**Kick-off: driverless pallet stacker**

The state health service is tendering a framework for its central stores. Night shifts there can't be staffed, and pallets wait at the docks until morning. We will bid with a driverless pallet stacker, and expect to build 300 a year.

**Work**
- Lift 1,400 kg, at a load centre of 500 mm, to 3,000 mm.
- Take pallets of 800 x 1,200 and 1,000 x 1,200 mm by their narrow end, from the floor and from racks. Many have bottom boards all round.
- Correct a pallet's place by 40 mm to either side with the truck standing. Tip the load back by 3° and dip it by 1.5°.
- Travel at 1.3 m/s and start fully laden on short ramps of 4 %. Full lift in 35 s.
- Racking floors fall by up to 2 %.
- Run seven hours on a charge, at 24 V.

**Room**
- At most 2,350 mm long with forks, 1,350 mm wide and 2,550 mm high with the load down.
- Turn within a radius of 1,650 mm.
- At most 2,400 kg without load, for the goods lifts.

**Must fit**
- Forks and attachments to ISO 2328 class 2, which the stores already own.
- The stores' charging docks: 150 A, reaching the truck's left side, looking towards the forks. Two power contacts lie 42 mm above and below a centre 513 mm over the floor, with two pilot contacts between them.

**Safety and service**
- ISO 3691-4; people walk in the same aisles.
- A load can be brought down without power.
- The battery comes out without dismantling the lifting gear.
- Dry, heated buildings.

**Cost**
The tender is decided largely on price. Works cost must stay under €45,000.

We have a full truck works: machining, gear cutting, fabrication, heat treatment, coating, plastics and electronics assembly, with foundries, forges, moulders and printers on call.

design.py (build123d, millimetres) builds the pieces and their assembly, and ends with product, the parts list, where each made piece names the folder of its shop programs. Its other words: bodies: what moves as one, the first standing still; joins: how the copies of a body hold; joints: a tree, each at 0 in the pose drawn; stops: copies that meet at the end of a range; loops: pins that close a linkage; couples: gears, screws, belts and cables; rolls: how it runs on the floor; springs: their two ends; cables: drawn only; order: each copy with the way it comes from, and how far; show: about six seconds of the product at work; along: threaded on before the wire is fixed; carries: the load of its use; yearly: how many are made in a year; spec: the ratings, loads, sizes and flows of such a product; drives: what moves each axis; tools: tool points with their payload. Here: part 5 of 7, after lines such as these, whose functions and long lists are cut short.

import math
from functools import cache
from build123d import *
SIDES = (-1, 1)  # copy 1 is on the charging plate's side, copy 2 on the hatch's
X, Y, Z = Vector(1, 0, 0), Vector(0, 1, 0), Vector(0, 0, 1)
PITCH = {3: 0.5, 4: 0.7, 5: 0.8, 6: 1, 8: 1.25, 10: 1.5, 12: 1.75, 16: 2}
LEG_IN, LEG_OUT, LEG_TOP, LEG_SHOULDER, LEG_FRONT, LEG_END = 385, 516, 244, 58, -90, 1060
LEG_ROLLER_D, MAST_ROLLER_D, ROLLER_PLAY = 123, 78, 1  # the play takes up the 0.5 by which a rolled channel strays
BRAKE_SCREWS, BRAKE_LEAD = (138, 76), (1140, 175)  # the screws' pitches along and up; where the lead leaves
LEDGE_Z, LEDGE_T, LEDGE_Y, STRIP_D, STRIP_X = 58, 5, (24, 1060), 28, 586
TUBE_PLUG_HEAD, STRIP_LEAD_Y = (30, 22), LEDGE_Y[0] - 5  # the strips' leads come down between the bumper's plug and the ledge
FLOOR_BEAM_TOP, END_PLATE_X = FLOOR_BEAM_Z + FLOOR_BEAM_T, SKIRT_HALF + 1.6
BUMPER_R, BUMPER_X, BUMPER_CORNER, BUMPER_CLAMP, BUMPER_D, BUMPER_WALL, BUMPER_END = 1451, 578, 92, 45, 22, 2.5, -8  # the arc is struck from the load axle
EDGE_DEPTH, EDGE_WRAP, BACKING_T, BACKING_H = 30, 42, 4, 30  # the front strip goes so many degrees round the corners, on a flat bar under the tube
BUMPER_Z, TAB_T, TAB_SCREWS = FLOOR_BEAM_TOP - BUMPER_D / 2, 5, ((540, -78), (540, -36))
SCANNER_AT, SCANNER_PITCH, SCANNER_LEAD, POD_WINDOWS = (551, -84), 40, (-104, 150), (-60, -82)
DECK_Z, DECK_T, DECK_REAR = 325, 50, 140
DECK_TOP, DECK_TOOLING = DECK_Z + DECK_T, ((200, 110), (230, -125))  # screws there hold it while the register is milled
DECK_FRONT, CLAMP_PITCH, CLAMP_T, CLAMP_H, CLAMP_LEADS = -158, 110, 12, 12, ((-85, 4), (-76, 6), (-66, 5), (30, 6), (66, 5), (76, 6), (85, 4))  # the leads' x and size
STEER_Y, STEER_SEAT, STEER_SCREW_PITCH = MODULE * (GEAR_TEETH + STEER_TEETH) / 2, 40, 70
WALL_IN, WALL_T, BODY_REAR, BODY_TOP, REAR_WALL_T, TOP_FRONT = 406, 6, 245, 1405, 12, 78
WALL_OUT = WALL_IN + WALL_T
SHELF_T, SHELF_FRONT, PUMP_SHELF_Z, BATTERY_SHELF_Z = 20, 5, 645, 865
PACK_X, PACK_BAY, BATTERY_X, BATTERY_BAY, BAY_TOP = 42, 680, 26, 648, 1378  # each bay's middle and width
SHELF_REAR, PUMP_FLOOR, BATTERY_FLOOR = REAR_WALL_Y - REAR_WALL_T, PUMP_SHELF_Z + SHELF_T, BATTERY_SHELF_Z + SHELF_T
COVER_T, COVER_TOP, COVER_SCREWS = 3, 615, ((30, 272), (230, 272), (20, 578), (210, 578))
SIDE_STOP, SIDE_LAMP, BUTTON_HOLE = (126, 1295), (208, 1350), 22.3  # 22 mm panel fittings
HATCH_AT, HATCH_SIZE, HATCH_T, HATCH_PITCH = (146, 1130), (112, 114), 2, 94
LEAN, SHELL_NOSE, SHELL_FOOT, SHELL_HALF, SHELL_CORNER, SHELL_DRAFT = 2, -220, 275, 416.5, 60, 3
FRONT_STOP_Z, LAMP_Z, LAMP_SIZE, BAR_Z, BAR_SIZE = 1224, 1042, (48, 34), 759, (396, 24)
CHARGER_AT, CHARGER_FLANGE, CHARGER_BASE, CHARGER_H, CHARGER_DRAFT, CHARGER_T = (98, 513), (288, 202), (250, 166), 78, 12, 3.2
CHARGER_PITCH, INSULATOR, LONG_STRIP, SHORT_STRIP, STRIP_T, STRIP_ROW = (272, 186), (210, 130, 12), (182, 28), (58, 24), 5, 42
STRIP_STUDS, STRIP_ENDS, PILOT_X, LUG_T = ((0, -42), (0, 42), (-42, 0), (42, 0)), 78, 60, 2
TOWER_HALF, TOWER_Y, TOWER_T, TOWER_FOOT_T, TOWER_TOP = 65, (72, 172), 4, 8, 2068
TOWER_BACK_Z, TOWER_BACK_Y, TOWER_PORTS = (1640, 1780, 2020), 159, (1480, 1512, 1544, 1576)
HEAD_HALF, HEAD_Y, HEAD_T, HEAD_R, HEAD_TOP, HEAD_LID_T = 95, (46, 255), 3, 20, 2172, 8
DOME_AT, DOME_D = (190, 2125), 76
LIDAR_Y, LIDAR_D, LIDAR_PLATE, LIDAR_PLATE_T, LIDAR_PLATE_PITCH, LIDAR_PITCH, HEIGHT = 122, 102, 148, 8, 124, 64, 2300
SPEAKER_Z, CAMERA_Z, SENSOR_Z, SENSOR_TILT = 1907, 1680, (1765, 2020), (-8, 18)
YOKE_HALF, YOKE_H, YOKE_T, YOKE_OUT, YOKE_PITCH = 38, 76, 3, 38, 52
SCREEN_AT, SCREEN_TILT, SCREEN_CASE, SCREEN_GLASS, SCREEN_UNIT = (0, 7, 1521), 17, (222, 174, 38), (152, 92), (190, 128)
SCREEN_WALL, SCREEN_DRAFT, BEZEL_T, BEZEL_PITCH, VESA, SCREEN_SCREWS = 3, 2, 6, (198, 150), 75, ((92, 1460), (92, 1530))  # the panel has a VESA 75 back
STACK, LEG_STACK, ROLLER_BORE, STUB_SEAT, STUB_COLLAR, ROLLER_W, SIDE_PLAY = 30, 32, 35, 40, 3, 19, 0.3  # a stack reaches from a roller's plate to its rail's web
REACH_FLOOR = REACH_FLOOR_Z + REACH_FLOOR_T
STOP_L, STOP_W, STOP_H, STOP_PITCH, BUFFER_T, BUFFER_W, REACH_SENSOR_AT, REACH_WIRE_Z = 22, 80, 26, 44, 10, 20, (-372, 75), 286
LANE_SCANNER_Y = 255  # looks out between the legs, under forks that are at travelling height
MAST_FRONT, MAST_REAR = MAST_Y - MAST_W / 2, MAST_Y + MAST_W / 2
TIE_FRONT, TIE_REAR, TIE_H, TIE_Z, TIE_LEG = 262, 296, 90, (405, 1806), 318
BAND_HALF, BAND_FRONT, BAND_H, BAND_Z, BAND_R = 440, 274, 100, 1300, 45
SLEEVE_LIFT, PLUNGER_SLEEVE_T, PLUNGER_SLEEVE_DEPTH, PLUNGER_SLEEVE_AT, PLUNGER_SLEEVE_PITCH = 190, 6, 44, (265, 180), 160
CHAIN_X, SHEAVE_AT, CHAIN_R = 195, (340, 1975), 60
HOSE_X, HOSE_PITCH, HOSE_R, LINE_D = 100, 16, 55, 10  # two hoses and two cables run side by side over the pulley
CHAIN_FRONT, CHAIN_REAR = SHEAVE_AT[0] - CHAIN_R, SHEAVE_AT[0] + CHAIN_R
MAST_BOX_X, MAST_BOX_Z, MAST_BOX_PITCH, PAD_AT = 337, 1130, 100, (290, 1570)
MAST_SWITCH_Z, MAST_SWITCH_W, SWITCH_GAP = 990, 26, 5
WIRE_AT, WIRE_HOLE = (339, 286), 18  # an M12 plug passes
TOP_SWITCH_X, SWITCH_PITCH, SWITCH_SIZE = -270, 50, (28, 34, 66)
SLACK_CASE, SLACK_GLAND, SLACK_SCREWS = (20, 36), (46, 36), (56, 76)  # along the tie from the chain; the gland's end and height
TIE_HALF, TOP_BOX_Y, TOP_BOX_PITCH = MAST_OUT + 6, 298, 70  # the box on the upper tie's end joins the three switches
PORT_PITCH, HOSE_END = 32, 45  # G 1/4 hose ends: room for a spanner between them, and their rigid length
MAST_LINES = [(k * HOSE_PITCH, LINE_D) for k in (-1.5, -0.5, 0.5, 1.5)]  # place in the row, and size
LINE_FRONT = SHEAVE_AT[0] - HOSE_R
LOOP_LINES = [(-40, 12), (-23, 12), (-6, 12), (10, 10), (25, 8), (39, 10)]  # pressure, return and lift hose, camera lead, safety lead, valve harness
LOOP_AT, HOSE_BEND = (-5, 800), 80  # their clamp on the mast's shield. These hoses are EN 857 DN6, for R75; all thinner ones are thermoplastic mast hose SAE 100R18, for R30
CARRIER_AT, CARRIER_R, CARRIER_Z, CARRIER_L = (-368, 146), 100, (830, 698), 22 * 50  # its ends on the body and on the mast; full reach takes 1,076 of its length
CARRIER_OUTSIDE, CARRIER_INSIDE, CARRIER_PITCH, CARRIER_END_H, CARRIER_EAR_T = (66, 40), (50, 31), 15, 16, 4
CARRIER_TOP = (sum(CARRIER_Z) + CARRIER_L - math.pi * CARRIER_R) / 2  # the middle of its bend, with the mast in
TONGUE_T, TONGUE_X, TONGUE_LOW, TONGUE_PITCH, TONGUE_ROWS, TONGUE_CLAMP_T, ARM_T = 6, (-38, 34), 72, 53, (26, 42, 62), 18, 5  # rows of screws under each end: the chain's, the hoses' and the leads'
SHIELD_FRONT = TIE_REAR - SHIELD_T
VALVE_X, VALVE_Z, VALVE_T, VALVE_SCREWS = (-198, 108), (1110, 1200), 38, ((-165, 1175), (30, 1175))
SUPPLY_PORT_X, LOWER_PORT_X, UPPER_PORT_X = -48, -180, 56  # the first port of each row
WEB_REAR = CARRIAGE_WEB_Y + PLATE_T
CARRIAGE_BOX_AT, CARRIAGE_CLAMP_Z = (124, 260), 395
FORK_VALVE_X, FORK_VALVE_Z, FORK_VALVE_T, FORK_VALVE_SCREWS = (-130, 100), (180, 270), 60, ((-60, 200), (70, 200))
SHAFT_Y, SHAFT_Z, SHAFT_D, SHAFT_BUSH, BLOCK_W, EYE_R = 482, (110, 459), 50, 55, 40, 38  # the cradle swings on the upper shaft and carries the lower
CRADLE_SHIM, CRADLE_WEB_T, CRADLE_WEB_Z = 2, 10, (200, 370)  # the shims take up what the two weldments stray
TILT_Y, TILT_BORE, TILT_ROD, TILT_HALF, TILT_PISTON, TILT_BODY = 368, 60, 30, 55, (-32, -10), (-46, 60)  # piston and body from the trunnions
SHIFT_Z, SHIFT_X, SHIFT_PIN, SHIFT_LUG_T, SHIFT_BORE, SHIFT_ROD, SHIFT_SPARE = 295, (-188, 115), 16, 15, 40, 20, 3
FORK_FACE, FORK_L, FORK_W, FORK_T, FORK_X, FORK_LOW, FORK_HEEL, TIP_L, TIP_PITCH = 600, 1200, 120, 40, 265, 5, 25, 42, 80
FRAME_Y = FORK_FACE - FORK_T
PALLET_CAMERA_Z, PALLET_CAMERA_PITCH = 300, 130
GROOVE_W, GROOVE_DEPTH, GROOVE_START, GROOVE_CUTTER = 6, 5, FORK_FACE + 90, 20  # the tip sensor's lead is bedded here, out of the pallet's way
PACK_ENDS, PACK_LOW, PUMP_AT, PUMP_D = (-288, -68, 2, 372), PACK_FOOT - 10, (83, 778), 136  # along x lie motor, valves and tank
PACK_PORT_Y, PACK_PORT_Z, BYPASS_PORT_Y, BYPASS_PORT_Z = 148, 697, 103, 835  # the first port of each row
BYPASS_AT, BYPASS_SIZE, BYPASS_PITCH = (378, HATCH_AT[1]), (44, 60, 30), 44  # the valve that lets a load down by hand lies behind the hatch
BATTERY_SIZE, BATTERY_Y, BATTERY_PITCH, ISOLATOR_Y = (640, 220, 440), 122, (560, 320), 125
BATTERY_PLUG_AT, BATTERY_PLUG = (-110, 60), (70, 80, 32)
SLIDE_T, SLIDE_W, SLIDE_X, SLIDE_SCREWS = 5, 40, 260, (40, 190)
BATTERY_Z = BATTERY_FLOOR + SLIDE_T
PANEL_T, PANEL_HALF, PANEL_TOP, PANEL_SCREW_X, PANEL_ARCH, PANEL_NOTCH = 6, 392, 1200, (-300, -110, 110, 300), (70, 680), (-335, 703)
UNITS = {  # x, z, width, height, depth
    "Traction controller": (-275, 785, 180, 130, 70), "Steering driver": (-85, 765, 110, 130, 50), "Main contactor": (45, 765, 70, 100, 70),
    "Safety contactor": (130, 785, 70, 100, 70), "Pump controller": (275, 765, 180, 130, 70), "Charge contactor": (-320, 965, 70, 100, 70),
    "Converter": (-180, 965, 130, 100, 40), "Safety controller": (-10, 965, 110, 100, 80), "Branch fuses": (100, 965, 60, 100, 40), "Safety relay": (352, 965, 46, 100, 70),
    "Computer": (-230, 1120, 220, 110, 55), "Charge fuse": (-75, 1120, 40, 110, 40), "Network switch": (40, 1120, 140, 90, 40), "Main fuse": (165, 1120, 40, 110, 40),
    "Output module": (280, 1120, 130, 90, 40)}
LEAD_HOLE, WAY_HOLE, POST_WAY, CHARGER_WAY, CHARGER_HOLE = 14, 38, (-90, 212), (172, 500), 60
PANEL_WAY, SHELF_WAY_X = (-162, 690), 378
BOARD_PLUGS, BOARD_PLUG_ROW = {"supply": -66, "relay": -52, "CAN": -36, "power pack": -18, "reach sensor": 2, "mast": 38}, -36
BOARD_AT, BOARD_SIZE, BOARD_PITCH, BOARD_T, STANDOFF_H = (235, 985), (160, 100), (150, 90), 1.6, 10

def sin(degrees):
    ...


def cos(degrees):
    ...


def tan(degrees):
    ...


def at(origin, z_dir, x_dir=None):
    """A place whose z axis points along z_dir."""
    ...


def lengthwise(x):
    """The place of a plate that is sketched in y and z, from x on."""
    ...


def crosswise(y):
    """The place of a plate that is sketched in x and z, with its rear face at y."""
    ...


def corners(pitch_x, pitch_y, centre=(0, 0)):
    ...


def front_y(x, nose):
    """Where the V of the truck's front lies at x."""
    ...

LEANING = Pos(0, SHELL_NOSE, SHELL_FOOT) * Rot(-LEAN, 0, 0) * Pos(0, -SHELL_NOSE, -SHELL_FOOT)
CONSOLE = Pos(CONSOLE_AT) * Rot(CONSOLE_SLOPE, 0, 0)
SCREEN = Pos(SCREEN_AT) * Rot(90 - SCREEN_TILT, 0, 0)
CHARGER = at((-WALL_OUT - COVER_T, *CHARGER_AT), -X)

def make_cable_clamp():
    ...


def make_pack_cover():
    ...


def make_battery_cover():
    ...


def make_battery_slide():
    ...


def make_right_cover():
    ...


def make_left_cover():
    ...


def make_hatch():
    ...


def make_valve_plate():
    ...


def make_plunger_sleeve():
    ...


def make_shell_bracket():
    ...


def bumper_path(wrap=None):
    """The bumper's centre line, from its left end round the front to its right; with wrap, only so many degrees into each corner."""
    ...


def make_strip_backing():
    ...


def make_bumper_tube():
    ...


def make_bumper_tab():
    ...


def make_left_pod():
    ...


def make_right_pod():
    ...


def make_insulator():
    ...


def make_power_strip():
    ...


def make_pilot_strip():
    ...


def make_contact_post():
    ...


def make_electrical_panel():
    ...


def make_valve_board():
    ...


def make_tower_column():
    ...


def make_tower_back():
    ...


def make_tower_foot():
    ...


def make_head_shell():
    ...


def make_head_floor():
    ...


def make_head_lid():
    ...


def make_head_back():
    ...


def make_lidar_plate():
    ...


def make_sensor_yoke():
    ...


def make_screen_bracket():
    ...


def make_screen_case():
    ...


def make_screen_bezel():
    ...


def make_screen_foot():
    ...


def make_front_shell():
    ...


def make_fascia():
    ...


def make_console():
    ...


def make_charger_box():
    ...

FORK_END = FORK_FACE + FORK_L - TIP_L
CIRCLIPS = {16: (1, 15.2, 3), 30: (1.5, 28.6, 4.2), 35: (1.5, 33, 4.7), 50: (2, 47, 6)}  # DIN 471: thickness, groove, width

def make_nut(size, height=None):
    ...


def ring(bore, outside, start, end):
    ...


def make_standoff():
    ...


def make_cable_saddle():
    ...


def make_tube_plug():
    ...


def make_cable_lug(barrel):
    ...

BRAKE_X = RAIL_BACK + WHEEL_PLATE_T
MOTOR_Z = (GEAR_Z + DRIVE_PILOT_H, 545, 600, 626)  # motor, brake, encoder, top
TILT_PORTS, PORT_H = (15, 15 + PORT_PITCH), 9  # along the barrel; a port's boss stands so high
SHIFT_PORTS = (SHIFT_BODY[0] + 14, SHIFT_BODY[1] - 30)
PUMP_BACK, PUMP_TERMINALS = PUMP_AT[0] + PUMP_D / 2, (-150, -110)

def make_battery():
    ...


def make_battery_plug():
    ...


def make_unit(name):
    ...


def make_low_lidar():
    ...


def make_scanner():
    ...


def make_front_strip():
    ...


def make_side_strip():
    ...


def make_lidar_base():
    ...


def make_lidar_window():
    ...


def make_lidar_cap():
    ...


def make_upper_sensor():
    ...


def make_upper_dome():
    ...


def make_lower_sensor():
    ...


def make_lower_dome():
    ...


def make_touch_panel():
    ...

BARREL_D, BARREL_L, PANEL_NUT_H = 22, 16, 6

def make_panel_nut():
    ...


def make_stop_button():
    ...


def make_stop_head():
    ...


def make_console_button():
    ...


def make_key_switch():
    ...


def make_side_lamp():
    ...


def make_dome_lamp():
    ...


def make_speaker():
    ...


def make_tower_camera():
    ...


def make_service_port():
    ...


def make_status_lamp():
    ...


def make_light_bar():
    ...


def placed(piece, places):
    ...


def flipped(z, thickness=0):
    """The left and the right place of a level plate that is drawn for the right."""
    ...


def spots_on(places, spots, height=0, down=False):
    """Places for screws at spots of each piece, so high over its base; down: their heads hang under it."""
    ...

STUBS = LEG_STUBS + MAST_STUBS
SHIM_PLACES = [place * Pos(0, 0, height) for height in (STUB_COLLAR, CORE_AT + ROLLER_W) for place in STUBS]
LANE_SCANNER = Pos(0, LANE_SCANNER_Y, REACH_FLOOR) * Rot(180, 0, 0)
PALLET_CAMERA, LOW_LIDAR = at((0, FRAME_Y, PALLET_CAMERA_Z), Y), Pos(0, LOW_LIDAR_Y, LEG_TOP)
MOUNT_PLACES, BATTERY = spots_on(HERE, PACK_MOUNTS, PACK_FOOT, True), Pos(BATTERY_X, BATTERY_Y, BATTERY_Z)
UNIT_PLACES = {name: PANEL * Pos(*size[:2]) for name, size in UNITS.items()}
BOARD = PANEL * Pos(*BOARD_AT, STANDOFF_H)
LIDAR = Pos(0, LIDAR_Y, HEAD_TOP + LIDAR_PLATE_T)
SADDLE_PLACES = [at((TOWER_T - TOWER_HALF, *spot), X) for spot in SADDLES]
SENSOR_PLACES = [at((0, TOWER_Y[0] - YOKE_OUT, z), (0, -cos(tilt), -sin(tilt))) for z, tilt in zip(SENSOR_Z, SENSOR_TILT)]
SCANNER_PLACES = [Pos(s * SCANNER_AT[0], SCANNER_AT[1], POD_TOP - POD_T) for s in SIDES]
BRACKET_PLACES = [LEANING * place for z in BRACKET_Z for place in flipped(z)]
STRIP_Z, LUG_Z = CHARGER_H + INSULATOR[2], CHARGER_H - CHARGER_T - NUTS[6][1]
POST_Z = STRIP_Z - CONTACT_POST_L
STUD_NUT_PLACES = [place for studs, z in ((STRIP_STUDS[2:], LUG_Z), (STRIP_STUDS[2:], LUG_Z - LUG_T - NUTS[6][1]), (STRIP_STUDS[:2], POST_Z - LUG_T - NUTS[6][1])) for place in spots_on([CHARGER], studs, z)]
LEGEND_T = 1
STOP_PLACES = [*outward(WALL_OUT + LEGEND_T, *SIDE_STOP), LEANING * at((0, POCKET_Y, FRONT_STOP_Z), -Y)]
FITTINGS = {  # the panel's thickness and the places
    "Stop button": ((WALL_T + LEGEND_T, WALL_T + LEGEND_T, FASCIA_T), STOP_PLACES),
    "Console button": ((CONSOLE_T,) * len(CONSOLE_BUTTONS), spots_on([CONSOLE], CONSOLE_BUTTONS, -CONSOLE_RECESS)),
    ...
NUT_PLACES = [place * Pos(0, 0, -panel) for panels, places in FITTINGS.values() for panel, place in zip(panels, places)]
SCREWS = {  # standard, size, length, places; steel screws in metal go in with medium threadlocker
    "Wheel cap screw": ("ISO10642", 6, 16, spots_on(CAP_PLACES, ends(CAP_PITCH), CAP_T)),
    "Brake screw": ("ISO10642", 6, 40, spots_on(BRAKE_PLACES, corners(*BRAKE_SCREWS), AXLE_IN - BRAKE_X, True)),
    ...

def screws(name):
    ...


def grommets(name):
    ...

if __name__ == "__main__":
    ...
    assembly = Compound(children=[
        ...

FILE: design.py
        *placed(make_battery_slide(), [Pos(BATTERY_X + s * SLIDE_X, 0, BATTERY_FLOOR) for s in SIDES]),  # Battery slide
        *screws("Slide screw"),  # Slide screw
        BATTERY * make_battery(),  # Battery-1
        Pos(*BATTERY_PLUG_AT, BATTERY_Z + BATTERY_SIZE[2]) * make_battery_plug(),  # Battery plug-1
        *screws("Battery screw"),  # Battery screw
        crosswise(BODY_REAR) * make_pack_cover(),  # Pack cover-1
        crosswise(BODY_REAR) * make_battery_cover(),  # Battery cover-1
        *screws("Bay screw"),  # Bay screw
        crosswise(SHELF_FRONT) * make_electrical_panel(),  # Electrical panel-1
        *screws("Panel screw"),  # Panel screw
        UNIT_PLACES["Traction controller"] * make_unit("Traction controller"),  # Traction controller-1
        UNIT_PLACES["Steering driver"] * make_unit("Steering driver"),  # Steering driver-1
        UNIT_PLACES["Main contactor"] * make_unit("Main contactor"),  # Main contactor-1
        UNIT_PLACES["Safety contactor"] * make_unit("Safety contactor"),  # Safety contactor-1
        UNIT_PLACES["Main fuse"] * make_unit("Main fuse"),  # Main fuse-1
        UNIT_PLACES["Charge fuse"] * make_unit("Charge fuse"),  # Charge fuse-1
        UNIT_PLACES["Pump controller"] * make_unit("Pump controller"),  # Pump controller-1
        UNIT_PLACES["Charge contactor"] * make_unit("Charge contactor"),  # Charge contactor-1
        UNIT_PLACES["Converter"] * make_unit("Converter"),  # Converter-1
        UNIT_PLACES["Safety controller"] * make_unit("Safety controller"),  # Safety controller-1
        UNIT_PLACES["Branch fuses"] * make_unit("Branch fuses"),  # Branch fuses-1
        UNIT_PLACES["Computer"] * make_unit("Computer"),  # Computer-1
        UNIT_PLACES["Network switch"] * make_unit("Network switch"),  # Network switch-1
        UNIT_PLACES["Safety relay"] * make_unit("Safety relay"),  # Safety relay-1
        UNIT_PLACES["Output module"] * make_unit("Output module"),  # Output module-1
        *screws("Unit screw"),  # Unit screw
        *placed(make_standoff(), spots_on([BOARD], corners(*BOARD_PITCH), -STANDOFF_H)),  # Standoff
        BOARD * make_valve_board(),  # Valve board-1
        *screws("Board screw"),  # Board screw
        LOW_LIDAR * make_low_lidar(),  # Low lidar-1
        *screws("Chassis sensor screw"),  # Chassis sensor screw
        Pos(0, DECK_FRONT, DECK_Z + DECK_T / 2) * make_cable_clamp(),  # Cable clamp-1
        *screws("Clamp screw"),  # Clamp screw
        *grommets("Panel grommet"),  # Panel grommet
        *grommets("Sensor grommet"),  # Sensor grommet
        *grommets("Screen grommet"),  # Screen grommet
        *grommets("Post grommet"),  # Post grommet
        *grommets("Charger grommet"),  # Charger grommet
        # Tower and screen
        Pos(0, 0, BODY_TOP) * make_tower_foot(),  # Tower foot-1
        Pos() * make_tower_column(),  # Tower column-1
        Pos() * make_tower_back(),  # Tower back-1
        Pos(0, 0, TOWER_TOP) * make_head_floor(),  # Head floor-1
        Pos() * make_head_shell(),  # Head shell-1
        Pos(0, 0, HEAD_TOP - HEAD_LID_T) * make_head_lid(),  # Head lid-1
        crosswise(HEAD_Y[1] + HEAD_T) * make_head_back(),  # Head back-1
        *screws("Tower screw"),  # Tower screw
        *screws("Tower back screw"),  # Tower back screw
        *placed(make_cable_saddle(), SADDLE_PLACES),  # Cable saddle
        *screws("Saddle screw"),  # Saddle screw
        *screws("Head back screw"),  # Head back screw
        Pos(0, LIDAR_Y, HEAD_TOP) * make_lidar_plate(),  # Lidar plate-1
        LIDAR * make_lidar_base(),  # Lidar base-1
        LIDAR * make_lidar_window(),  # Lidar window-1
        LIDAR * make_lidar_cap(),  # Lidar cap-1
        *screws("Lidar screw"),  # Lidar screw
        *screws("Lidar plate screw"),  # Lidar plate screw
        *placed(make_sensor_yoke(), [Pos(0, TOWER_Y[0], z) * Rot(0, 0, 180) for z in SENSOR_Z]),  # Sensor yoke
        *screws("Yoke screw"),  # Yoke screw
        SENSOR_PLACES[0] * make_lower_sensor(),  # Lower sensor-1
        SENSOR_PLACES[0] * make_lower_dome(),  # Lower dome-1
        SENSOR_PLACES[1] * make_upper_sensor(),  # Upper sensor-1
        SENSOR_PLACES[1] * make_upper_dome(),  # Upper dome-1
        *screws("Trunnion screw"),  # Trunnion screw
        Pos() * make_screen_bracket(),  # Screen bracket-1
        SCREEN * Pos(0, 0, -BEZEL_T) * Rot(0, 180, 0) * make_screen_case(),  # Screen case-1
        SCREEN * make_touch_panel(),  # Touch panel-1
        SCREEN * Pos(0, 0, -BEZEL_T) * make_screen_bezel(),  # Screen bezel-1
        Pos() * make_screen_foot(),  # Screen foot-1
        *screws("Screen screw"),  # Screen screw
        *screws("Screen bracket screw"),  # Screen bracket screw
        *screws("Bezel screw"),  # Bezel screw
        # Covers and fittings
        LEANING * make_front_shell(),  # Front shell-1
        LEANING * make_fascia(),  # Fascia-1
        *placed(make_shell_bracket(), BRACKET_PLACES),  # Shell bracket
        *screws("Shell screw"),  # Shell screw
        LEANING * at((0, SHELL_NOSE, LAMP_Z), -Y) * make_status_lamp(),  # Status lamp-1
        LEANING * at((0, SHELL_NOSE, BAR_Z), -Y) * make_light_bar(),  # Light bar-1
        CONSOLE * make_console(),  # Console-1
        *screws("Console screw"),  # Console screw
        *placed(make_stop_button(), STOP_PLACES),  # Stop button
        *placed(make_stop_head(), STOP_PLACES),  # Stop head
        *placed(ring(BUTTON_HOLE, 58, -LEGEND_T, 0), STOP_PLACES[:2]),  # Stop legend
        *placed(make_console_button(), FITTINGS["Console button"][1]),  # Console button
        *placed(make_key_switch(), FITTINGS["Key switch"][1]),  # Key switch
        *placed(make_side_lamp(), FITTINGS["Side lamp"][1]),  # Side lamp
        *placed(make_dome_lamp(), FITTINGS["Dome lamp"][1]),  # Dome lamp
        *placed(make_speaker(), FITTINGS["Speaker"][1]),  # Speaker
        *placed(make_tower_camera(), FITTINGS["Tower camera"][1]),  # Tower camera
        *placed(make_service_port(), FITTINGS["Service port"][1]),  # Service port
        *placed(make_panel_nut(), NUT_PLACES),  # Panel nut
        lengthwise(-WALL_OUT - COVER_T) * make_left_cover(),  # Left cover-1
        lengthwise(WALL_OUT) * make_right_cover(),  # Right cover-1
        *screws("Cover screw"),  # Cover screw
        lengthwise(WALL_OUT) * Pos(*HATCH_AT) * make_hatch(),  # Hatch-1
        *screws("Hatch screw"),  # Hatch screw
        lengthwise(WALL_OUT + HATCH_T) * Pos(*HATCH_AT) * make_valve_plate(),  # Valve plate-1
        *placed(make_plunger_sleeve(), [at((s * PLUNGER_SLEEVE_AT[0], PLUNGER_SLEEVE_AT[1], BODY_TOP), X) for s in SIDES]),  # Plunger sleeve
        *screws("Plunger sleeve screw"),  # Plunger sleeve screw
        CHARGER * make_charger_box(),  # Charger box-1
        CHARGER * Pos(0, 0, CHARGER_H) * make_insulator(),  # Insulator-1
        *placed(make_power_strip(), spots_on([CHARGER], [(0, s * STRIP_ROW) for s in SIDES], STRIP_Z)),  # Power strip
        *placed(make_pilot_strip(), spots_on([CHARGER * Rot(0, 0, 180), CHARGER], [(PILOT_X, 0)], STRIP_Z)),  # Pilot strip
        *screws("Charger screw"),  # Charger screw
        *screws("Strip screw"),  # Strip screw
        *screws("Strip stud"),  # Strip stud
        *placed(make_contact_post(), spots_on([CHARGER], STRIP_STUDS[:2], POST_Z)),  # Contact post
        *placed(make_cable_lug(10), spots_on([CHARGER], STRIP_STUDS[:2], POST_Z)),  # Power lug
        *placed(make_cable_lug(5), spots_on([CHARGER], STRIP_STUDS[2:], LUG_Z)),  # Pilot lug
        *placed(make_nut(6), STUD_NUT_PLACES),  # Stud nut
        # Bumper and scanners
        Pos(0, 0, BUMPER_Z) * make_bumper_tube(),  # Bumper tube-1
        Pos(0, 0, BUMPER_Z) * make_strip_backing(),  # Strip backing-1
        Pos(0, 0, BUMPER_Z) * make_front_strip(),  # Front strip-1
        *placed(make_tube_plug(), [at((s * BUMPER_X, BUMPER_END, BUMPER_Z), Y) for s in SIDES]),  # Tube plug
        *placed(make_bumper_tab(), flipped(FLOOR_BEAM_TOP, TAB_T)),  # Bumper tab
        *screws("Bumper screw"),  # Bumper screw
        *placed(make_side_strip(), [at((s * STRIP_X, sum(LEDGE_Y) / 2, LEDGE_Z + LEDGE_T / 2), Y, s * X) for s in SIDES]),  # Side strip
        Pos() * make_left_pod(),  # Left pod-1
        Pos() * make_right_pod(),  # Right pod-1

        *placed(make_scanner(), [*SCANNER_PLACES, LANE_SCANNER]),  # Scanner
        *screws("Pod screw"),  # Pod screw
        *screws("Scanner screw"),  # Scanner screw
    ])


# ---------------------------------------------------------------- The product: pieces, bodies, joints, wiring and order

PAINT, BLACK, BLUE, GREEN, WHITE = "#3b3c3e paint", "#202123 plastic", "#1f3a78 plastic", "#22dd44 plastic", "#f1f1f1 plastic"
S235, S355, C45 = "mild steel S235", "structural steel S355", "steel C45"


def made(material, finish, *names):
    return {name: {"folder": name.lower().replace(" ", "_"), "material": material, "finish": finish} for name in names}


def bought(what, grams, finish, material="steel", *threads):
    return {"bought": what, "grams": grams, "finish": finish, "material": material, **({"threads": list(threads)} if threads else {})}


def thread(d, start, end, male=False, pitch=None):
    return {"male": male, "d": d, "pitch": pitch or PITCH[d], "from": list(start), "to": list(end)}


def tapped(d, spots, start, end):
    return [thread(d, (*spot, start), (*spot, end)) for spot in spots]


def circlip(shaft, grams):
    thickness, groove, _ = CIRCLIPS[shaft]
    return {**bought(f"shaft circlip DIN 471 {shaft} x {thickness}, groove {groove}", grams, "blackened spring steel", "spring steel"), "flexible": True}


def panel_fitting(what, grams, finish, material="PA6"):
    return bought(what, grams, finish, material, thread(BARREL_D, (0, 0, 0), (0, 0, -BARREL_L), True, 1.5))


def copies(name, *numbers):
    """The copies with these numbers; the left and the right one, if none is given."""
    return [f"{name}-{k}" for k in numbers or (1, 2)]


def first(name, count):
    return copies(name, *range(1, count + 1))


def one(*names):
    return [f"{name}-1" for name in names]


def both(*names):
    return [copy for name in names for copy in copies(name)]


def all_screws(*names):
    return [copy for name in names for copy in first(name, len(SCREWS[name][3]))]


def join(how, *pairs):
    """Joins between single copies, or between two lists copy by copy; one copy may meet a whole list."""
    lists = [[[side] if isinstance(side, str) else side for side in pair] for pair in pairs]
    return [[a[k * len(a) // max(len(a), len(b))], b[k * len(b) // max(len(a), len(b))], how] for a, b in lists for k in range(max(len(a), len(b)))]


def numbers(vector):
    return [round(v, 4) + 0 for v in vector]


def put(way, names, travel=600):
    return {"put": [names] if isinstance(names, str) else names, "from": numbers(way), "travel": travel}


def steer_in(names, *path):
    return {"put": [names] if isinstance(names, str) else names, "path": [numbers(move) for move in path]}


def inward(left, right, travel=200):
    """A left and a right step, from outside the truck."""
    return [put(s * X, names, travel) for s, names in zip(SIDES, (left, right))]


def axially(name, places, *which, sense=1, travel=60, also=()):
    """Steps that bring copies in along their own z axes, with the like copies of other pieces of the same unit."""
    ways = {}
    for k in which or range(1, len(places) + 1):
        ways.setdefault(tuple(numbers(Plane(places[k - 1]).z_dir * sense)), []).extend(f"{each}-{k}" for each in (name, *also))
    return [put(way, names, travel) for way, names in ways.items()]


def screw_in(name, *which):
    return axially(name, SCREWS[name][3], *which, travel=SCREWS[name][2] + 40)


def fit(name, *which):
    """Panel fittings from the front, then their nuts from behind."""
    places, before = FITTINGS[name][1], sum(len(each[1]) for each in list(FITTINGS.values())[:list(FITTINGS).index(name)])
    which = which or range(1, len(places) + 1)
    return [*axially(name, places, *which, travel=60, also=("Stop head",) * (name == "Stop button")), *axially("Panel nut", NUT_PLACES, *(before + k for k in which), sense=-1, travel=44)]


def group(name, start, *steps):
    return {"group": name, "steps": [{"put": [start] if isinstance(start, str) else start}, *steps]}


def rollers(name, places, offset, *which):
    """Shims, rollers, more shims and circlips onto their stubs; offset: how many stubs come before those of this kind."""
    stubs = [k + offset for k in which]
    return [*axially("Roller shim", SHIM_PLACES, *stubs, travel=30), *axially(name, places, *which, travel=40, also=(f"{name} core",)),
            *axially("Roller shim", SHIM_PLACES, *(k + len(STUBS) for k in stubs), travel=10), *axially("Roller circlip", STUBS, *stubs, travel=10)]


def on_stubs(*numbers):
    """What stands still on these roller stubs, the rollers' cores apart."""
    return copies("Roller stub", *numbers) + copies("Roller circlip", *numbers) + copies("Roller shim", *numbers, *(k + len(STUBS) for k in numbers))


def load_wheel(s, n):
    bearing = lambda k: [f"Wheel bearing inner-{k}", f"Wheel bearing outer-{k}"]
    return [group(f"load wheel {n}", [f"Load wheel-{n}", f"Wheel brake-{n}"], put(-s * X, bearing(2 * n - 1), 40), put(s * X, f"Bearing spacer-{n}", 70), put(s * X, bearing(2 * n), 40)),
            put(s * X, f"@load wheel {n}", 120), put(s * X, f"Locknut-{n}", 40), put(s * X, f"Wheel cap-{n}", 20)]


def carrier_end(n):
    """The energy chain's end and both clamps onto tongue n."""
    inside = -SIDES[n - 1] * Y
    return [step for name, screw, way in zip(CARRIER_FITTINGS, CARRIER_SCREWS, (Z, inside, -inside)) for step in (put(way, f"{name}-{n}", 25), *screw_in(screw, 2 * n - 1, 2 * n))]


def hinge(name, on, moves, point, axis=X, **more):
    return {"name": name, "type": "hinge", "on": on, "moves": moves, "at": numbers(point), "axis": numbers(axis), **more}


def slide(name, on, moves, point, axis, travel, **more):
    return {**hinge(name, on, moves, point, axis, range=list(travel), **more), "type": "slide"}


DRIVE_UNIT = "upright drive unit, 24 V 2 kW AC motor, helical and bevel gearbox 21:1, spring brake 32 N m, two-channel safety encoder"
STEER_UNIT = "steering servo 24 V 400 W with planetary gearbox 40:1, holding brake and two-channel absolute encoder"
REACH_UNIT = "orbital hydraulic motor 160 cm3 with spring-applied, pressure-released disc brake 300 N m with release screw, SAE A flange, 25 mm keyed shaft, 140 bar"
CASTER_UNIT = "sprung swivel castor, 10 mm travel from 300 N at 8 N/mm, twin polyurethane wheels 100 x 32, 700 kg on its stop"
WHEEL_UNIT = "load wheel 230 x 80, polyurethane on cast iron, 2,000 kg, seats for two 6208, with built-in spring brake 60 N m, 24 V 20 W"
SLEW_UNIT = "bolted crossed roller bearing 160 x 295 x 35, static 173 kN"
TILT_UNIT = "hydraulic cylinder 60/30 x 37 with position sensor, sockets for 30 mm pivot pins, plain rod eye 75 x 40 bored 55, 180 bar"
SHIFT_UNIT = "hydraulic cylinder 40/20 x 106 with position sensor, fork ends for 16 mm pins, 180 bar"
LIFT_UNIT = "single-acting hydraulic lift cylinder, 40 mm plunger, stroke 1480, 180 bar"
WHEEL_BEARING, SHEAVE_BEARING = "sealed ball bearing 6208-2RS C3, 40 x 80 x 18", "sealed double-row ball bearing 3206-2RS C3, 30 x 62 x 23.8"
LEG_ROLLER, MAST_ROLLER = (f"sealed mast roller bearing {ROLLER_BORE} x {d} with thrust face" for d in (LEG_ROLLER_D, MAST_ROLLER_D))
LIDAR_UNIT, STOP_UNIT = "16-line navigation lidar, 12 W, PoE", "emergency stop button 22 mm, 42 mm head, twist release, 2 NC"
LOWER_UNIT, UPPER_UNIT = "blue LED warning spot lamp 24 V 6 W", "solid-state dome lidar 7 W, PoE"
SHAFT_END = thread(8, (0, 0, 0.5), (0, 0, 22))
TRUNNIONS = [thread(5, (s * (YOKE_HALF - YOKE_T), 0, 0), (s * (YOKE_HALF - YOKE_T - 10), 0, 0)) for s in SIDES]
CARRIER_FITTINGS, CARRIER_SCREWS = ("Carrier end", "Hose clamp", "Lead clamp"), ("Carrier screw", "Hose clamp screw", "Lead clamp screw")
LEG_RAILS, GUARDS, WALLS, OUTER_RAILS = one("Left leg rail", "Right leg rail"), one("Left guard", "Right guard"), one("Left wall", "Right wall"), one("Left outer rail", "Right outer rail")


def lay(d, finish, *way, body="chassis", radius=None):
    """A cable or hose through corner points, each rounded to four diameters or the radius; a body's name says what holds the points after it."""
    points = []
    for item in way:
        body = item if isinstance(item, str) else body
        points += [] if isinstance(item, str) else [(body, Vector(item))]
    through = []
    for k, (body, spot) in enumerate(points):
        before, after = (points[j][1] if 0 <= j < len(points) and points[j][0] == body else None for j in (k - 1, k + 1))
        if before is None or after is None:
            through.append((body, spot, (spot - before if after is None else after - spot).normalized()))
            continue
        into, out = (spot - before).normalized(), (after - spot).normalized()
        shared = [1 + (0 <= j < len(points) and points[j][0] == body) for j in (k - 2, k + 2)]  # two bends share the straight between them
        half = tan(into.get_angle(out) / 2)
        reach = radius * half if radius else min(4 * d * max(half, 0.5), (spot - before).length / shared[0], (after - spot).length / shared[1])
        through += [(body, spot - into * reach, into), (body, spot + out * reach, out)]
    kept = [b for a, b in zip([None, *through], through) if a is None or (a[1] - b[1]).length > 0.5]
    return {"d": d, "finish": finish, "through": [[body, [round(v, 1) for v in spot], numbers(way)] for body, spot, way in kept]}


def socket(name, row, dx=0, out=30):
    """From a panel unit's upper (1) or lower (-1) terminals, so far out toward the shell."""
    x, z, _, height, depth = UNITS[name]
    return [(x + dx, SHELF_FRONT - PANEL_T - depth - step, z + row * (height / 2 - 15)) for step in (0, out)]


def board_plug(name, out=60):
    """From one of the plugs along the valve board's lower edge."""
    return [(BOARD_AT[0] + BOARD_PLUGS[name], SHELF_FRONT - PANEL_T - STANDOFF_H - BOARD_T - step, BOARD_AT[1] + BOARD_PLUG_ROW) for step in (0, out)]


def link(d, finish, start, end, y, *via):
    """A lead in front of the panel, from socket to socket in the plane at y."""
    (x0, _, z0), (x1, _, z1) = start[0], end[0]
    return lay(d, finish, start[0], (x0, y, z0), *((x, y, z) for x, z in via), (x1, y, z1), end[0])


def behind(place, depth, further=30):
    """Towards the terminals of a fitting that reaches so deep behind its panel."""
    return [(place * Pos(0, 0, -step)).position for step in (depth + further, depth)]


def up_the_body(start, x, top, d, *rest, finish="grey rubber"):
    """A lead that rises between the panel and the shell, at x."""
    (x0, y0, z0), y = start[0], start[1][1]
    return lay(d, finish, start[0], (x0, y, z0), (x, y, (z0 + PANEL_TOP) / 2 + 15), (x, -35, PANEL_TOP + 45), (x, -35, top), *rest)


def up_the_tower(start, k, z, *rest, d=5):
    """Lead k of the tower's harness: over the battery, through the top plate and up the column to z."""
    x, y = -33 + 11 * (k % 7), 132 + 12 * (k // 7)
    return up_the_body(start, x + 60, 1345, d, (x, y, 1345), (x, y, z), *rest)


def down_the_nose(start, x, d, *rest):
    """A lead that comes down between the ballast stacks and through the clamp on the deck's front edge."""
    (x0, _, z0), y = start[0], DECK_FRONT - d / 2
    return lay(d, "grey rubber", start[0], (x0, max(-150, front_y(x0, -170)), z0), (x, -150, 760), (x, y, 700), (x, y, DECK_Z + 5), *rest)


def to_the_corner(start, s, x, d, *rest):
    """From a panel unit, over the skirt beam and through the deck post into the leg's nose."""
    return down_the_nose(start, s * x, d, (s * x, DECK_FRONT - d / 2, 275), (s * 290, -138, 275), (s * 325, -90, 262), (s * 325, *POST_WAY), (s * 410, POST_WAY[0] - 7, POST_WAY[1]), *rest)


def to_the_pocket(start, x, y, z):
    """From a panel unit down the panel's left edge, at y, to the notch in its corner."""
    return [start[0], (start[0][0], y, start[0][2]), (x, y, (start[0][2] + z) / 2), (x, y, z)]


def under_the_pump(start, x, z, *rest):
    """From the panel's front through its grommet, and under the pump motor to the power pack's rear."""
    y = start[1][1]
    return [*start, (x + 90, y, 880), (x, y, 800), (x, y, z), (x, PUMP_AT[0] + 25, z), *rest]


def on_through(cable, *points):
    """A cable that goes on through more points, or along another one."""
    return {**cable, "through": cable["through"] + [point for more in points for point in (more["through"] if isinstance(more, dict) else more)]}


def arch(x, radius):
    """Over the energy chain's bend, at x and this radius: its front half goes with the body, its rear half with the mast."""
    return [["outer mast" if a > 90 else "chassis", [x, round(CARRIER_AT[1] - radius * cos(a), 1), round(CARRIER_TOP + radius * sin(a), 1)], numbers((0, sin(a), cos(a)))] for a in (0, 43, 86, 94, 137, 180)]


def in_the_carrier(k):
    """Where line k lies in the energy chain: its x, and the radius of its bend."""
    return CARRIER_AT[0] + (1 - k % 3) * CARRIER_PITCH, CARRIER_R + SIDES[k > 2] * (TONGUE_T + LOOP_LINES[k][1]) / 2


def reach_loop(k, finish, start, *rest, radius=None):
    """Line k to the mast: up into the energy chain, over its arch, and from its far end across to the clamp on the mast's shield."""
    (u, d), (x, bend) = LOOP_LINES[k], in_the_carrier(k)
    front, rear, meets, shield, low = CARRIER_AT[1] - bend, CARRIER_AT[1] + bend, LOOP_AT[0] + u, SHIELD_FRONT - d / 2, CARRIER_Z[1] - TONGUE_LOW - HOSE_BEND + 8 - k * CARRIER_PITCH
    riser = lay(d, finish, *start, (x, front, start[-1][2]), (x, front, CARRIER_Z[0]), radius=radius)
    return on_through(riser, arch(x, bend), lay(d, finish, (x, rear, CARRIER_Z[1]), (x, rear, low), (meets, TIE_FRONT - 7, low), (meets, shield, LOOP_AT[1] - 60), (meets, shield, LOOP_AT[1] + 140), *rest,
                                                body="outer mast", radius=radius))


def valve_port(first, k, end):
    """Out of port k of a row in the underside (0) or top (1) of the mast's valve block, along the rigid hose end."""
    return [(first + k * PORT_PITCH, SHIELD_FRONT - VALVE_T / 2, VALVE_Z[end] + SIDES[end] * step) for step in (0, HOSE_END + 15)]


def supply_hose(k):
    """Pressure, return or lift hose, from the power pack to the valve block. It leaves the pump's bay on a slant."""
    (x, bend), y = in_the_carrier(k), PACK_PORT_Y + k * PORT_PITCH
    slant = (y - CARRIER_AT[1] + bend) / tan(47 + 5 * k)
    return reach_loop(k, HOSE, [(PACK_ENDS[1], y, PACK_PORT_Z), (x + slant, y, PACK_PORT_Z)], *valve_port(SUPPLY_PORT_X, k, 0)[::-1], radius=HOSE_BEND)


def mast_lead(k, finish, start, y, *rest):
    """Lead k of the energy chain, from a socket on the panel."""
    return reach_loop(k, finish, to_the_pocket(start, in_the_carrier(k)[0], y, PANEL_NOTCH[1] - 12), *rest)


def lowering_hose(k):
    """From the power pack's lift line (0) or its tank (1), over the tank and through the battery shelf to the lowering valve."""
    y, (x, z), (_, height, depth) = BYPASS_PORT_Y + k * PORT_PITCH, BYPASS_AT, BYPASS_SIZE
    return lay(9, HOSE, (PACK_ENDS[2], y, BYPASS_PORT_Z), (SHELF_WAY_X, y, BYPASS_PORT_Z), (SHELF_WAY_X, y, BATTERY_FLOOR + 30),
               *((x + SIDES[k] * 11, SHELF_REAR - depth / 2, z - height / 2 - step) for step in (HOSE_END + 20, 0)))


def down_the_mast(k, z, *rest):
    """Hose k from the valve block down the shield and through the lower tie's clamp, to z."""
    x = MAST_LINES[k][0] - HOSE_X
    return lay(LINE_D, HOSE, *valve_port(LOWER_PORT_X, k, 0), (x, LINE_FRONT, 880), (x, LINE_FRONT, z), *rest, body="outer mast")


def to_the_drive(d, finish, start, y, x, z, end):
    """A lead from a panel unit that swings out past the steering axis, for slack at full lock."""
    return lay(d, finish, start[0], (start[0][0], y, start[0][2]), (x, y, z), (x, y + 3.2 * d, z - d), "steering", (*end[:2], end[2] + 2), end)


def up_the_mast(k):
    """Line k of the fork carriage, through the clamps in the band and the upper tie."""
    return [(HOSE_X + MAST_LINES[k][0], LINE_FRONT, z) for z in (BAND_Z - 10, TIE_Z[1] + TIE_H)]


def over_the_pulley(k, cable, *rest):
    """Takes line k on over the hose pulley and down into the fork carriage's clamp."""
    x, y = HOSE_X + MAST_LINES[k][0], WEB_REAR + LINE_D / 2
    return on_through(cable, round_the_sheave(x, HOSE_R), lay(LINE_D, cable["finish"], (x, y, CARRIAGE_CLAMP_Z + 12), (x, y, CARRIAGE_CLAMP_Z - 25), *rest, body="fork carriage"))


def along_the_tie(y, height, *rest):
    """From the top box along the upper tie's front edge to a switch; heights are over the tie."""
    way = [(TIE_HALF + 24, y, -17), (TIE_HALF + 24, y, height), (300, TIE_FRONT, height), *rest]
    return lay(4, LEAD, *(Vector(spot) + TIE_TOP * Z for spot in way), body="outer mast")


def round_the_sheave(x, radius):
    y, z = SHEAVE_AT
    return [["inner mast", [x, round(y - radius * cos(a), 1), round(z + radius * sin(a), 1)], numbers((0, sin(a), cos(a)))] for a in (0, 45, 90, 135, 180)]


def tilt_hose(k):
    """From the left end of the fork valves, round to the banjo fitting on a port of the tilt cylinder."""
    y, z, x, low = TILT_Y + TILT_PORTS[k], FORK_VALVE_Z[1] - 46 + k * PORT_PITCH, FORK_VALVE_X[0] - HOSE_END - 32 - 15 * k, SHAFT_Z[0] + TILT_BORE / 2 + PORT_H + 6
    return lay(9, HOSE, (FORK_VALVE_X[0], WEB_REAR + 20, z), (x, WEB_REAR + 20, z), (x, y, low), (-60, y, low), "tilt barrel", (-30, y, low), (-10, y, low), body="fork carriage")


def shift_hose(k):
    """From the top of the fork valves, over the cradle's web to a port of the shift cylinder."""
    x, y, port, top = FORK_VALVE_X[0] + 18 + k * PORT_PITCH, WEB_REAR + 42, SHIFT_X[0] + SHIFT_PORTS[k], CRADLE_WEB_Z[1] + 22
    return lay(9, HOSE, (x, y, FORK_VALVE_Z[1]), (x, y, top), (port, SHAFT_Y, top), (port, SHAFT_Y, top - 40), "shift barrel", (port, SHAFT_Y, top - 50), (port, SHAFT_Y, SHIFT_Z + SHIFT_BORE / 2 + 5 + PORT_H),
               body="fork carriage")


def tip_lead(s):
    """From the pallet camera, down the shank and along the groove in the inner side of a fork."""
    x, bed, z = s * (FORK_X - FORK_W / 2 - 2.5), s * (FORK_X - FORK_W / 2 + GROOVE_DEPTH - 2.2), FORK_LOW + FORK_T / 2
    return lay(4, LEAD, (s * 55, FRAME_Y + 20, PALLET_CAMERA_Z - 12), (x, FRAME_Y + 20, PALLET_CAMERA_Z - 12), (x, FRAME_Y + 20, 70), (x, FRAME_Y + 60, z), (x, GROOVE_START, z),
               (bed, GROOVE_START + 30, z), (bed, FORK_END, z), body="fork frame")


RED, LEAD, HOSE, GREY, YELLOW = "red rubber", "black rubber", "black rubber", "grey rubber", "yellow rubber"
PLUG_X, PLUG_Y, PLUG_Z = BATTERY_PLUG_AT[0], BATTERY_PLUG_AT[1] - BATTERY_PLUG[1] / 2, BATTERY_Z + BATTERY_SIZE[2] + BATTERY_PLUG[2] / 2
TIE_TOP, FLOOR_LEAD = TIE_Z[1] + TIE_H, PUMP_FLOOR + 7
BOX_Y, BOX_TOP, BOX_SIDE = WEB_REAR + 16, CARRIAGE_BOX_AT[1] + 42, MAST_BOX_X - 20
POWER = [
    lay(15, RED, (PLUG_X + 17, PLUG_Y, PLUG_Z), (PLUG_X + 17, -28, PLUG_Z), (PLUG_X + 45, -66, 1275), (165, -100, 1262), (165, -105, 1160), socket("Main fuse", 1)[0]),
    link(15, RED, socket("Main fuse", -1), socket("Safety contactor", 1), -150), link(15, RED, socket("Safety contactor", -1, 10), socket("Main contactor", -1, -18), -125),
    link(12, RED, socket("Main contactor", 1, 15), socket("Pump controller", 1, -60), -140),
    link(12, RED, socket("Main contactor", 1, -15), socket("Traction controller", 1, 70), -140),
    link(8, RED, socket("Main contactor", 1), socket("Branch fuses", -1, -14), -108), link(8, RED, socket("Branch fuses", 1, -14), socket("Steering driver", 1, 20), -135),
    lay(15, LEAD, (PLUG_X - 17, PLUG_Y, PLUG_Z), (PLUG_X - 17, -28, PLUG_Z), (PLUG_X - 17, -120, 1190), (PLUG_X - 17, -120, 960), (-235, -125, 925), (-235, -125, 835), socket("Traction controller", 1, 40)[0]),
    link(12, LEAD, socket("Traction controller", 1, 15), socket("Pump controller", 1, -30), -122, (-260, 910), (245, 910)),
    link(8, LEAD, socket("Traction controller", 1, -10), socket("Steering driver", 1, -20), -105),
    link(5, RED, socket("Main fuse", -1, 8), socket("Branch fuses", -1, 14), -80), link(5, RED, socket("Branch fuses", 1, 14), socket("Converter", -1, 30), -95),
    link(5, LEAD, socket("Traction controller", 1, -35), socket("Converter", -1, -30), -95),
    link(11, RED, socket("Charge contactor", -1, 10), socket("Charge fuse", -1), -104, (-200, 930)), link(11, RED, socket("Charge fuse", 1), socket("Main fuse", -1, -8), -90),
    *(lay(11, finish, *to_the_pocket(end, x, y, FLOOR_LEAD), (x, 180, FLOOR_LEAD), (x, 180, 500 - 8 * s), (-478, 180, 500 - 8 * s), (-480, CHARGER_AT[0] + 26, CHARGER_AT[1] - s * STRIP_ROW))
      for s, finish, end, x, y in ((-1, RED, socket("Charge contactor", 1, 15), -376, -112), (1, LEAD, socket("Traction controller", 1, -70), -362, -112))),
    *(lay(11, finish, *socket("Pump controller", -1, dx, 55), (PANEL_WAY[0] + 6 * s, -126, PANEL_WAY[1] - 4), (PANEL_WAY[0] + 6 * s, 20, PANEL_WAY[1] - 4), (x, PUMP_AT[0] + 20, PANEL_WAY[1] + 2),
          (x, PUMP_BACK + 18, 732), (x, PUMP_BACK + 18, PUMP_AT[1] - 10)) for s, finish, dx, x in zip(SIDES, (RED, LEAD), (60, 30), PUMP_TERMINALS)),
    *(to_the_drive(11, "orange rubber", socket("Traction controller", -1, 66 - 16 * k), -148, 56 - 12 * k, 716 - 11 * k, (14 - 14 * k, -52, MOTOR_Z[2])) for k in range(3)),
    to_the_drive(6, GREY, socket("Traction controller", -1, -10), -120, 10, 680, (0, -14, MOTOR_Z[3])),
    *(to_the_drive(6, YELLOW, socket("Safety controller", -1, dx), -125, dx - 10, 690, end) for dx, end in ((-22, (-40, -35, MOTOR_Z[2])), (-12, (-14, -8, MOTOR_Z[3])))),
    lay(6, YELLOW, *socket("Safety controller", -1, -30, 25), (-52, -106, 634), (-52, STEER_Y - 30, 634), (-16, STEER_Y, 634), (-16, STEER_Y, DECK_TOP + 215)),
    *(lay(d, finish, *socket("Steering driver", -1, dx, 45), (dx - 85, -96, 630), (dx - 85, STEER_Y + dy, 630), (0, STEER_Y + dy, 630), (0, STEER_Y + dy, DECK_TOP + 215)) for d, finish, dx, dy in ((9, "orange rubber", 22, -10), (6, GREY, 5, 10)))]
SIGNALS = [
    link(6, GREY, socket("Converter", 1, -30), socket("Computer", -1, -70), -85), link(6, GREY, socket("Converter", 1, 20), socket("Network switch", -1, -40), -75),
    link(6, GREY, socket("Converter", 1, 45), socket("Safety controller", 1, -35), -108), link(6, GREY, socket("Converter", -1, 48), board_plug("supply"), -122),
    link(6, GREY, socket("Converter", 1, 5), socket("Output module", -1, -40), -116), link(6, GREY, socket("Converter", 1, -10), socket("Safety relay", 1, -8), -112, (-190, 1045), (344, 1045)),
    link(5, YELLOW, socket("Safety controller", 1, 44), socket("Safety relay", 1, 8), -104), link(6, YELLOW, socket("Safety relay", -1, -12), board_plug("relay"), -100),
    link(5, "violet rubber", socket("Computer", 1, 60), socket("Output module", 1, -50), -88, (-170, 1192), (230, 1192)),
    link(5, "blue rubber", socket("Computer", 1, 80), socket("Network switch", 1, -50), -80), link(5, "blue rubber", socket("Safety controller", 1, 30), socket("Network switch", -1, 30), -105),
    link(5, "violet rubber", socket("Computer", -1, -20), socket("Traction controller", 1, -55), -92), link(5, "violet rubber", socket("Traction controller", -1, 78), socket("Steering driver", -1, -40), -92),
    link(5, "violet rubber", socket("Steering driver", 1, 42), socket("Pump controller", 1, -5), -92, (-43, 865), (270, 865)), link(5, "violet rubber", socket("Pump controller", 1, 20), board_plug("CAN"), -92),
    *(link(5, YELLOW, socket(source, -1, dx), socket(unit, 1, to), y) for source, dx, unit, to, y in (
        ("Safety relay", -4, "Main contactor", 24, -102), ("Safety relay", 2, "Safety contactor", -22, -108), ("Safety controller", 46, "Pump controller", 45, -114),
        ("Safety controller", -46, "Traction controller", 78, -102), ("Safety controller", -4, "Steering driver", 0, -112))),
    link(5, GREY, socket("Output module", -1, -20), socket("Charge contactor", 1, -20), -98),
    lay(5, "violet rubber", *socket("Computer", 1, 95), (PLUG_X, -45, 1290), (PLUG_X, -12, PLUG_Z), (PLUG_X, PLUG_Y, PLUG_Z)),
    *(up_the_body(socket("Safety controller", 1, s * 15), s * 352, SIDE_STOP[1], 5, (s * 352, *SIDE_STOP), behind(place, 46)[1], finish=YELLOW) for s, place in zip(SIDES, STOP_PLACES)),
    lay(5, YELLOW, *socket("Safety controller", 1, 0, 20), (-45, -101, 1170), (-45, -65, 1215), *behind(STOP_PLACES[2], 46, 28)),
    up_the_body(socket("Output module", 1, -35), -340, 1325, 4, (-345, 60, 1350), (-345, *SIDE_LAMP), behind(FITTINGS["Side lamp"][1][0], 26)[1]),
    *(lay(4, GREY, *socket("Output module", -1, dx, 60), (60, -160, z + 40), *behind(LEANING * at((0, SHELL_NOSE, z), -Y), 4, 24)) for dx, z in ((0, LAMP_Z), (20, BAR_Z))),
    *(lay(4, GREY, *socket("Safety controller", 1, 18 + 7 * k), (68 + 8 * k, -111, 1230), (place.position.X, place.position.Y - 25, place.position.Z - 50), *behind(place, 26, 18))
      for k, place in enumerate(FITTINGS["Console button"][1])),
    lay(4, GREY, *socket("Converter", 1, 32, 50), (100, -91, 1235), *behind(FITTINGS["Key switch"][1][0], 26, 20)),
    up_the_tower(socket("Network switch", 1, -30), 3, HEAD_TOP - 60, (0, LIDAR_Y, HEAD_TOP - 30), (0, LIDAR_Y, HEAD_TOP + LIDAR_PLATE_T), d=7),
    *(up_the_tower(socket("Output module", 1, 25 + 12 * n), 6 * n, DOME_AT[1], *behind(place, 26), d=4) for n, place in enumerate(FITTINGS["Dome lamp"][1])),
    *(up_the_tower(socket(unit, 1, 10), 2 + 2 * n, z, (0, 100, z), behind(place, 20)[1]) for n, (unit, z, place) in enumerate(zip(("Output module", "Network switch"), SENSOR_Z, SENSOR_PLACES))),
    up_the_tower(socket("Output module", 1, 50), 1, SPEAKER_Z, *behind(FITTINGS["Speaker"][1][0], 26, 16), d=4),
    up_the_tower(socket("Network switch", 1, 25), 12, CAMERA_Z, *behind(FITTINGS["Tower camera"][1][0], 40, 16), d=4),
    up_the_tower(socket("Network switch", 1, 40), 5, SCREEN_AT[2], (0, 100, SCREEN_AT[2]), (0, 38, SCREEN_AT[2])),
    *(up_the_tower(socket("Computer", 1, -60 + 15 * k), 9 + k % 3, z, behind(place, 26)[1], d=4) for k, (z, place) in enumerate(zip(TOWER_PORTS, FITTINGS["Service port"][1]))),
    down_the_nose(socket("Network switch", -1, 55), 30, 6, (30, DECK_FRONT - 3, LEG_TOP + 66)),
    *(lay(4, GREY, *to_the_pocket(socket("Charge contactor", 1, 5 * s - 8), 3 * s - 388, -90, FLOOR_LEAD), (3 * s - 388, 156 + 4 * s, FLOOR_LEAD), (3 * s - 388, 156 + 4 * s, CHARGER_AT[1]), (-468, 156 + 4 * s, CHARGER_AT[1]),
          *[(-468, CHARGER_AT[0], CHARGER_AT[1])] * (s < 0), (-482, CHARGER_AT[0] + s * STRIP_STUDS[3][0] + 20, CHARGER_AT[1])) for s in SIDES),
    *(to_the_corner(socket("Safety controller", -1, s * 38), s, 76, 6, (s * 470, SCANNER_LEAD[0], SCANNER_LEAD[1]), (s * (SCANNER_AT[0] - 30), *SCANNER_LEAD)) for s in SIDES),
    *(to_the_corner(socket("Safety controller", -1, s * 43), s, 85, 4, (s * 460, -108, 150), (s * 460, -108, 88), (s * 521, -108, 88), (s * 521, STRIP_LEAD_Y - 14, 88), (s * 560, STRIP_LEAD_Y, 62), (s * (STRIP_X - 12), STRIP_LEAD_Y, 50)) for s in SIDES),
    *(lay(4, GREY, (s * (STRIP_X - 12), STRIP_LEAD_Y, 50), (s * (STRIP_X - 12), -100, 50), (path @ (s > 0)) + Vector(s * 14, -8, BUMPER_Z - 24)) for path in [bumper_path(EDGE_WRAP)] for s in SIDES),
    *(to_the_corner(socket("Safety relay", -1, 10 + 3 * s), s, 66, 5, (s * 448, -104, 208), (s * 446, -40, BRAKE_LEAD[1] + 3), (s * (BRAKE_X - 2.5), LEG_END, BRAKE_LEAD[1]), (s * (BRAKE_X - 2.5), *BRAKE_LEAD)) for s in SIDES),
    lay(4, GREY, *under_the_pump(board_plug("power pack", 70), PANEL_WAY[0], PANEL_WAY[1] + 8, (-90, PUMP_BACK + 30, 745), (PACK_ENDS[1] + 18, PUMP_BACK + 30, 738))),

    *(lay(4, finish, *to_the_pocket(start, x, y, FLOOR_LEAD), (x, 20, FLOOR_LEAD), (-357, back, FLOOR_LEAD), (-357, back, 400), (REACH_SENSOR_AT[0], back, z), (REACH_SENSOR_AT[0], REACH_SENSOR_AT[1] + 40, z))
      for finish, start, x, y, back, z in ((GREY, board_plug("reach sensor"), -344, -110, 148, 308), (YELLOW, socket("Safety controller", -1, -16), -350, -116, 158, 298))),
    over_the_pulley(2, mast_lead(3, "blue rubber", socket("Network switch", -1, 10), -112, (VALVE_X[1] + 8, LINE_FRONT, VALVE_Z[0] - 30), (VALVE_X[1] + 8, LINE_FRONT, VALVE_Z[1] + 30), *up_the_mast(2)),
                    (CARRIAGE_BOX_AT[0] - 10, BOX_Y, BOX_TOP + 25), (CARRIAGE_BOX_AT[0] - 10, BOX_Y, BOX_TOP)),
    mast_lead(4, YELLOW, socket("Safety controller", 1, -44), -106, (150, LINE_FRONT, MAST_BOX_Z - 70), (250, LINE_FRONT, MAST_BOX_Z - 8), (BOX_SIDE, LINE_FRONT, MAST_BOX_Z - 8)),
    mast_lead(5, GREY, board_plug("mast"), -102, (150, LINE_FRONT, MAST_BOX_Z - 90), (250, LINE_FRONT, MAST_BOX_Z - 24), (BOX_SIDE, LINE_FRONT, MAST_BOX_Z - 24)),
    on_through(lay(46, BLACK, *((CARRIER_AT[0], CARRIER_AT[1] - CARRIER_R, CARRIER_Z[0] + step) for step in (0, 50))), arch(CARRIER_AT[0], CARRIER_R),
               lay(46, BLACK, *((CARRIER_AT[0], CARRIER_AT[1] + CARRIER_R, CARRIER_Z[1] + step) for step in (50, 0)), body="outer mast")),
    lay(5, GREY, (BOX_SIDE, 280, MAST_BOX_Z + 8), (260, 274, MAST_BOX_Z + 8), (VALVE_X[1], 272, MAST_BOX_Z + 8), body="outer mast"),
    lay(6, YELLOW, (30, LANE_SCANNER_Y, REACH_FLOOR + 25), (230, LANE_SCANNER_Y, REACH_FLOOR + 25), (280, 291, 200), (280, 291, 300), (WIRE_AT[0], WIRE_AT[1] - 3, 370), (WIRE_AT[0], WIRE_AT[1] - 3, 530), (296, 288, 600),
        (296, 288, MAST_BOX_Z - 36), (BOX_SIDE, 288, MAST_BOX_Z - 36), body="outer mast"),
    *(lay(4, YELLOW, (s * MAST_BOX_X, MAST_FRONT - 14, MAST_SWITCH_Z + 42), (s * MAST_BOX_X, MAST_FRONT - 14, MAST_BOX_Z - 42), body="outer mast") for s in SIDES),
    lay(6, GREY, (BOX_SIDE, 285, MAST_BOX_Z + 34), (275, 280, MAST_BOX_Z + 34), (200, 274, BAND_Z - 8), (-200, 274, BAND_Z - 8), (-260, 285, MAST_BOX_Z + 20), (-BOX_SIDE, 285, MAST_BOX_Z + 20), body="outer mast"),
    lay(5, LEAD, (*WIRE_AT, MAST_BOX_Z + 42), (*WIRE_AT, TIE_Z[1] - 90), (TIE_HALF + 24, WIRE_AT[1], TIE_Z[1] - 30), (TIE_HALF + 24, WIRE_AT[1], TIE_Z[1] + 17), body="outer mast"),
    along_the_tie(284, 8, (TOP_SWITCH_X + 62, TIE_FRONT, 8), (TOP_SWITCH_X + 42, TIE_FRONT + 8, 14), (TOP_SWITCH_X + SWITCH_SIZE[1] / 2, TIE_FRONT + 8, 14)),
    along_the_tie(290, 13, (100 - CHAIN_X, TIE_FRONT, 13), *((x - CHAIN_X, CHAIN_FRONT, SLACK_GLAND[1]) for x in (62, SLACK_GLAND[0]))),
    along_the_tie(296, 20, *((x + CHAIN_X, CHAIN_FRONT, SLACK_GLAND[1]) for x in (62, SLACK_GLAND[0]))),
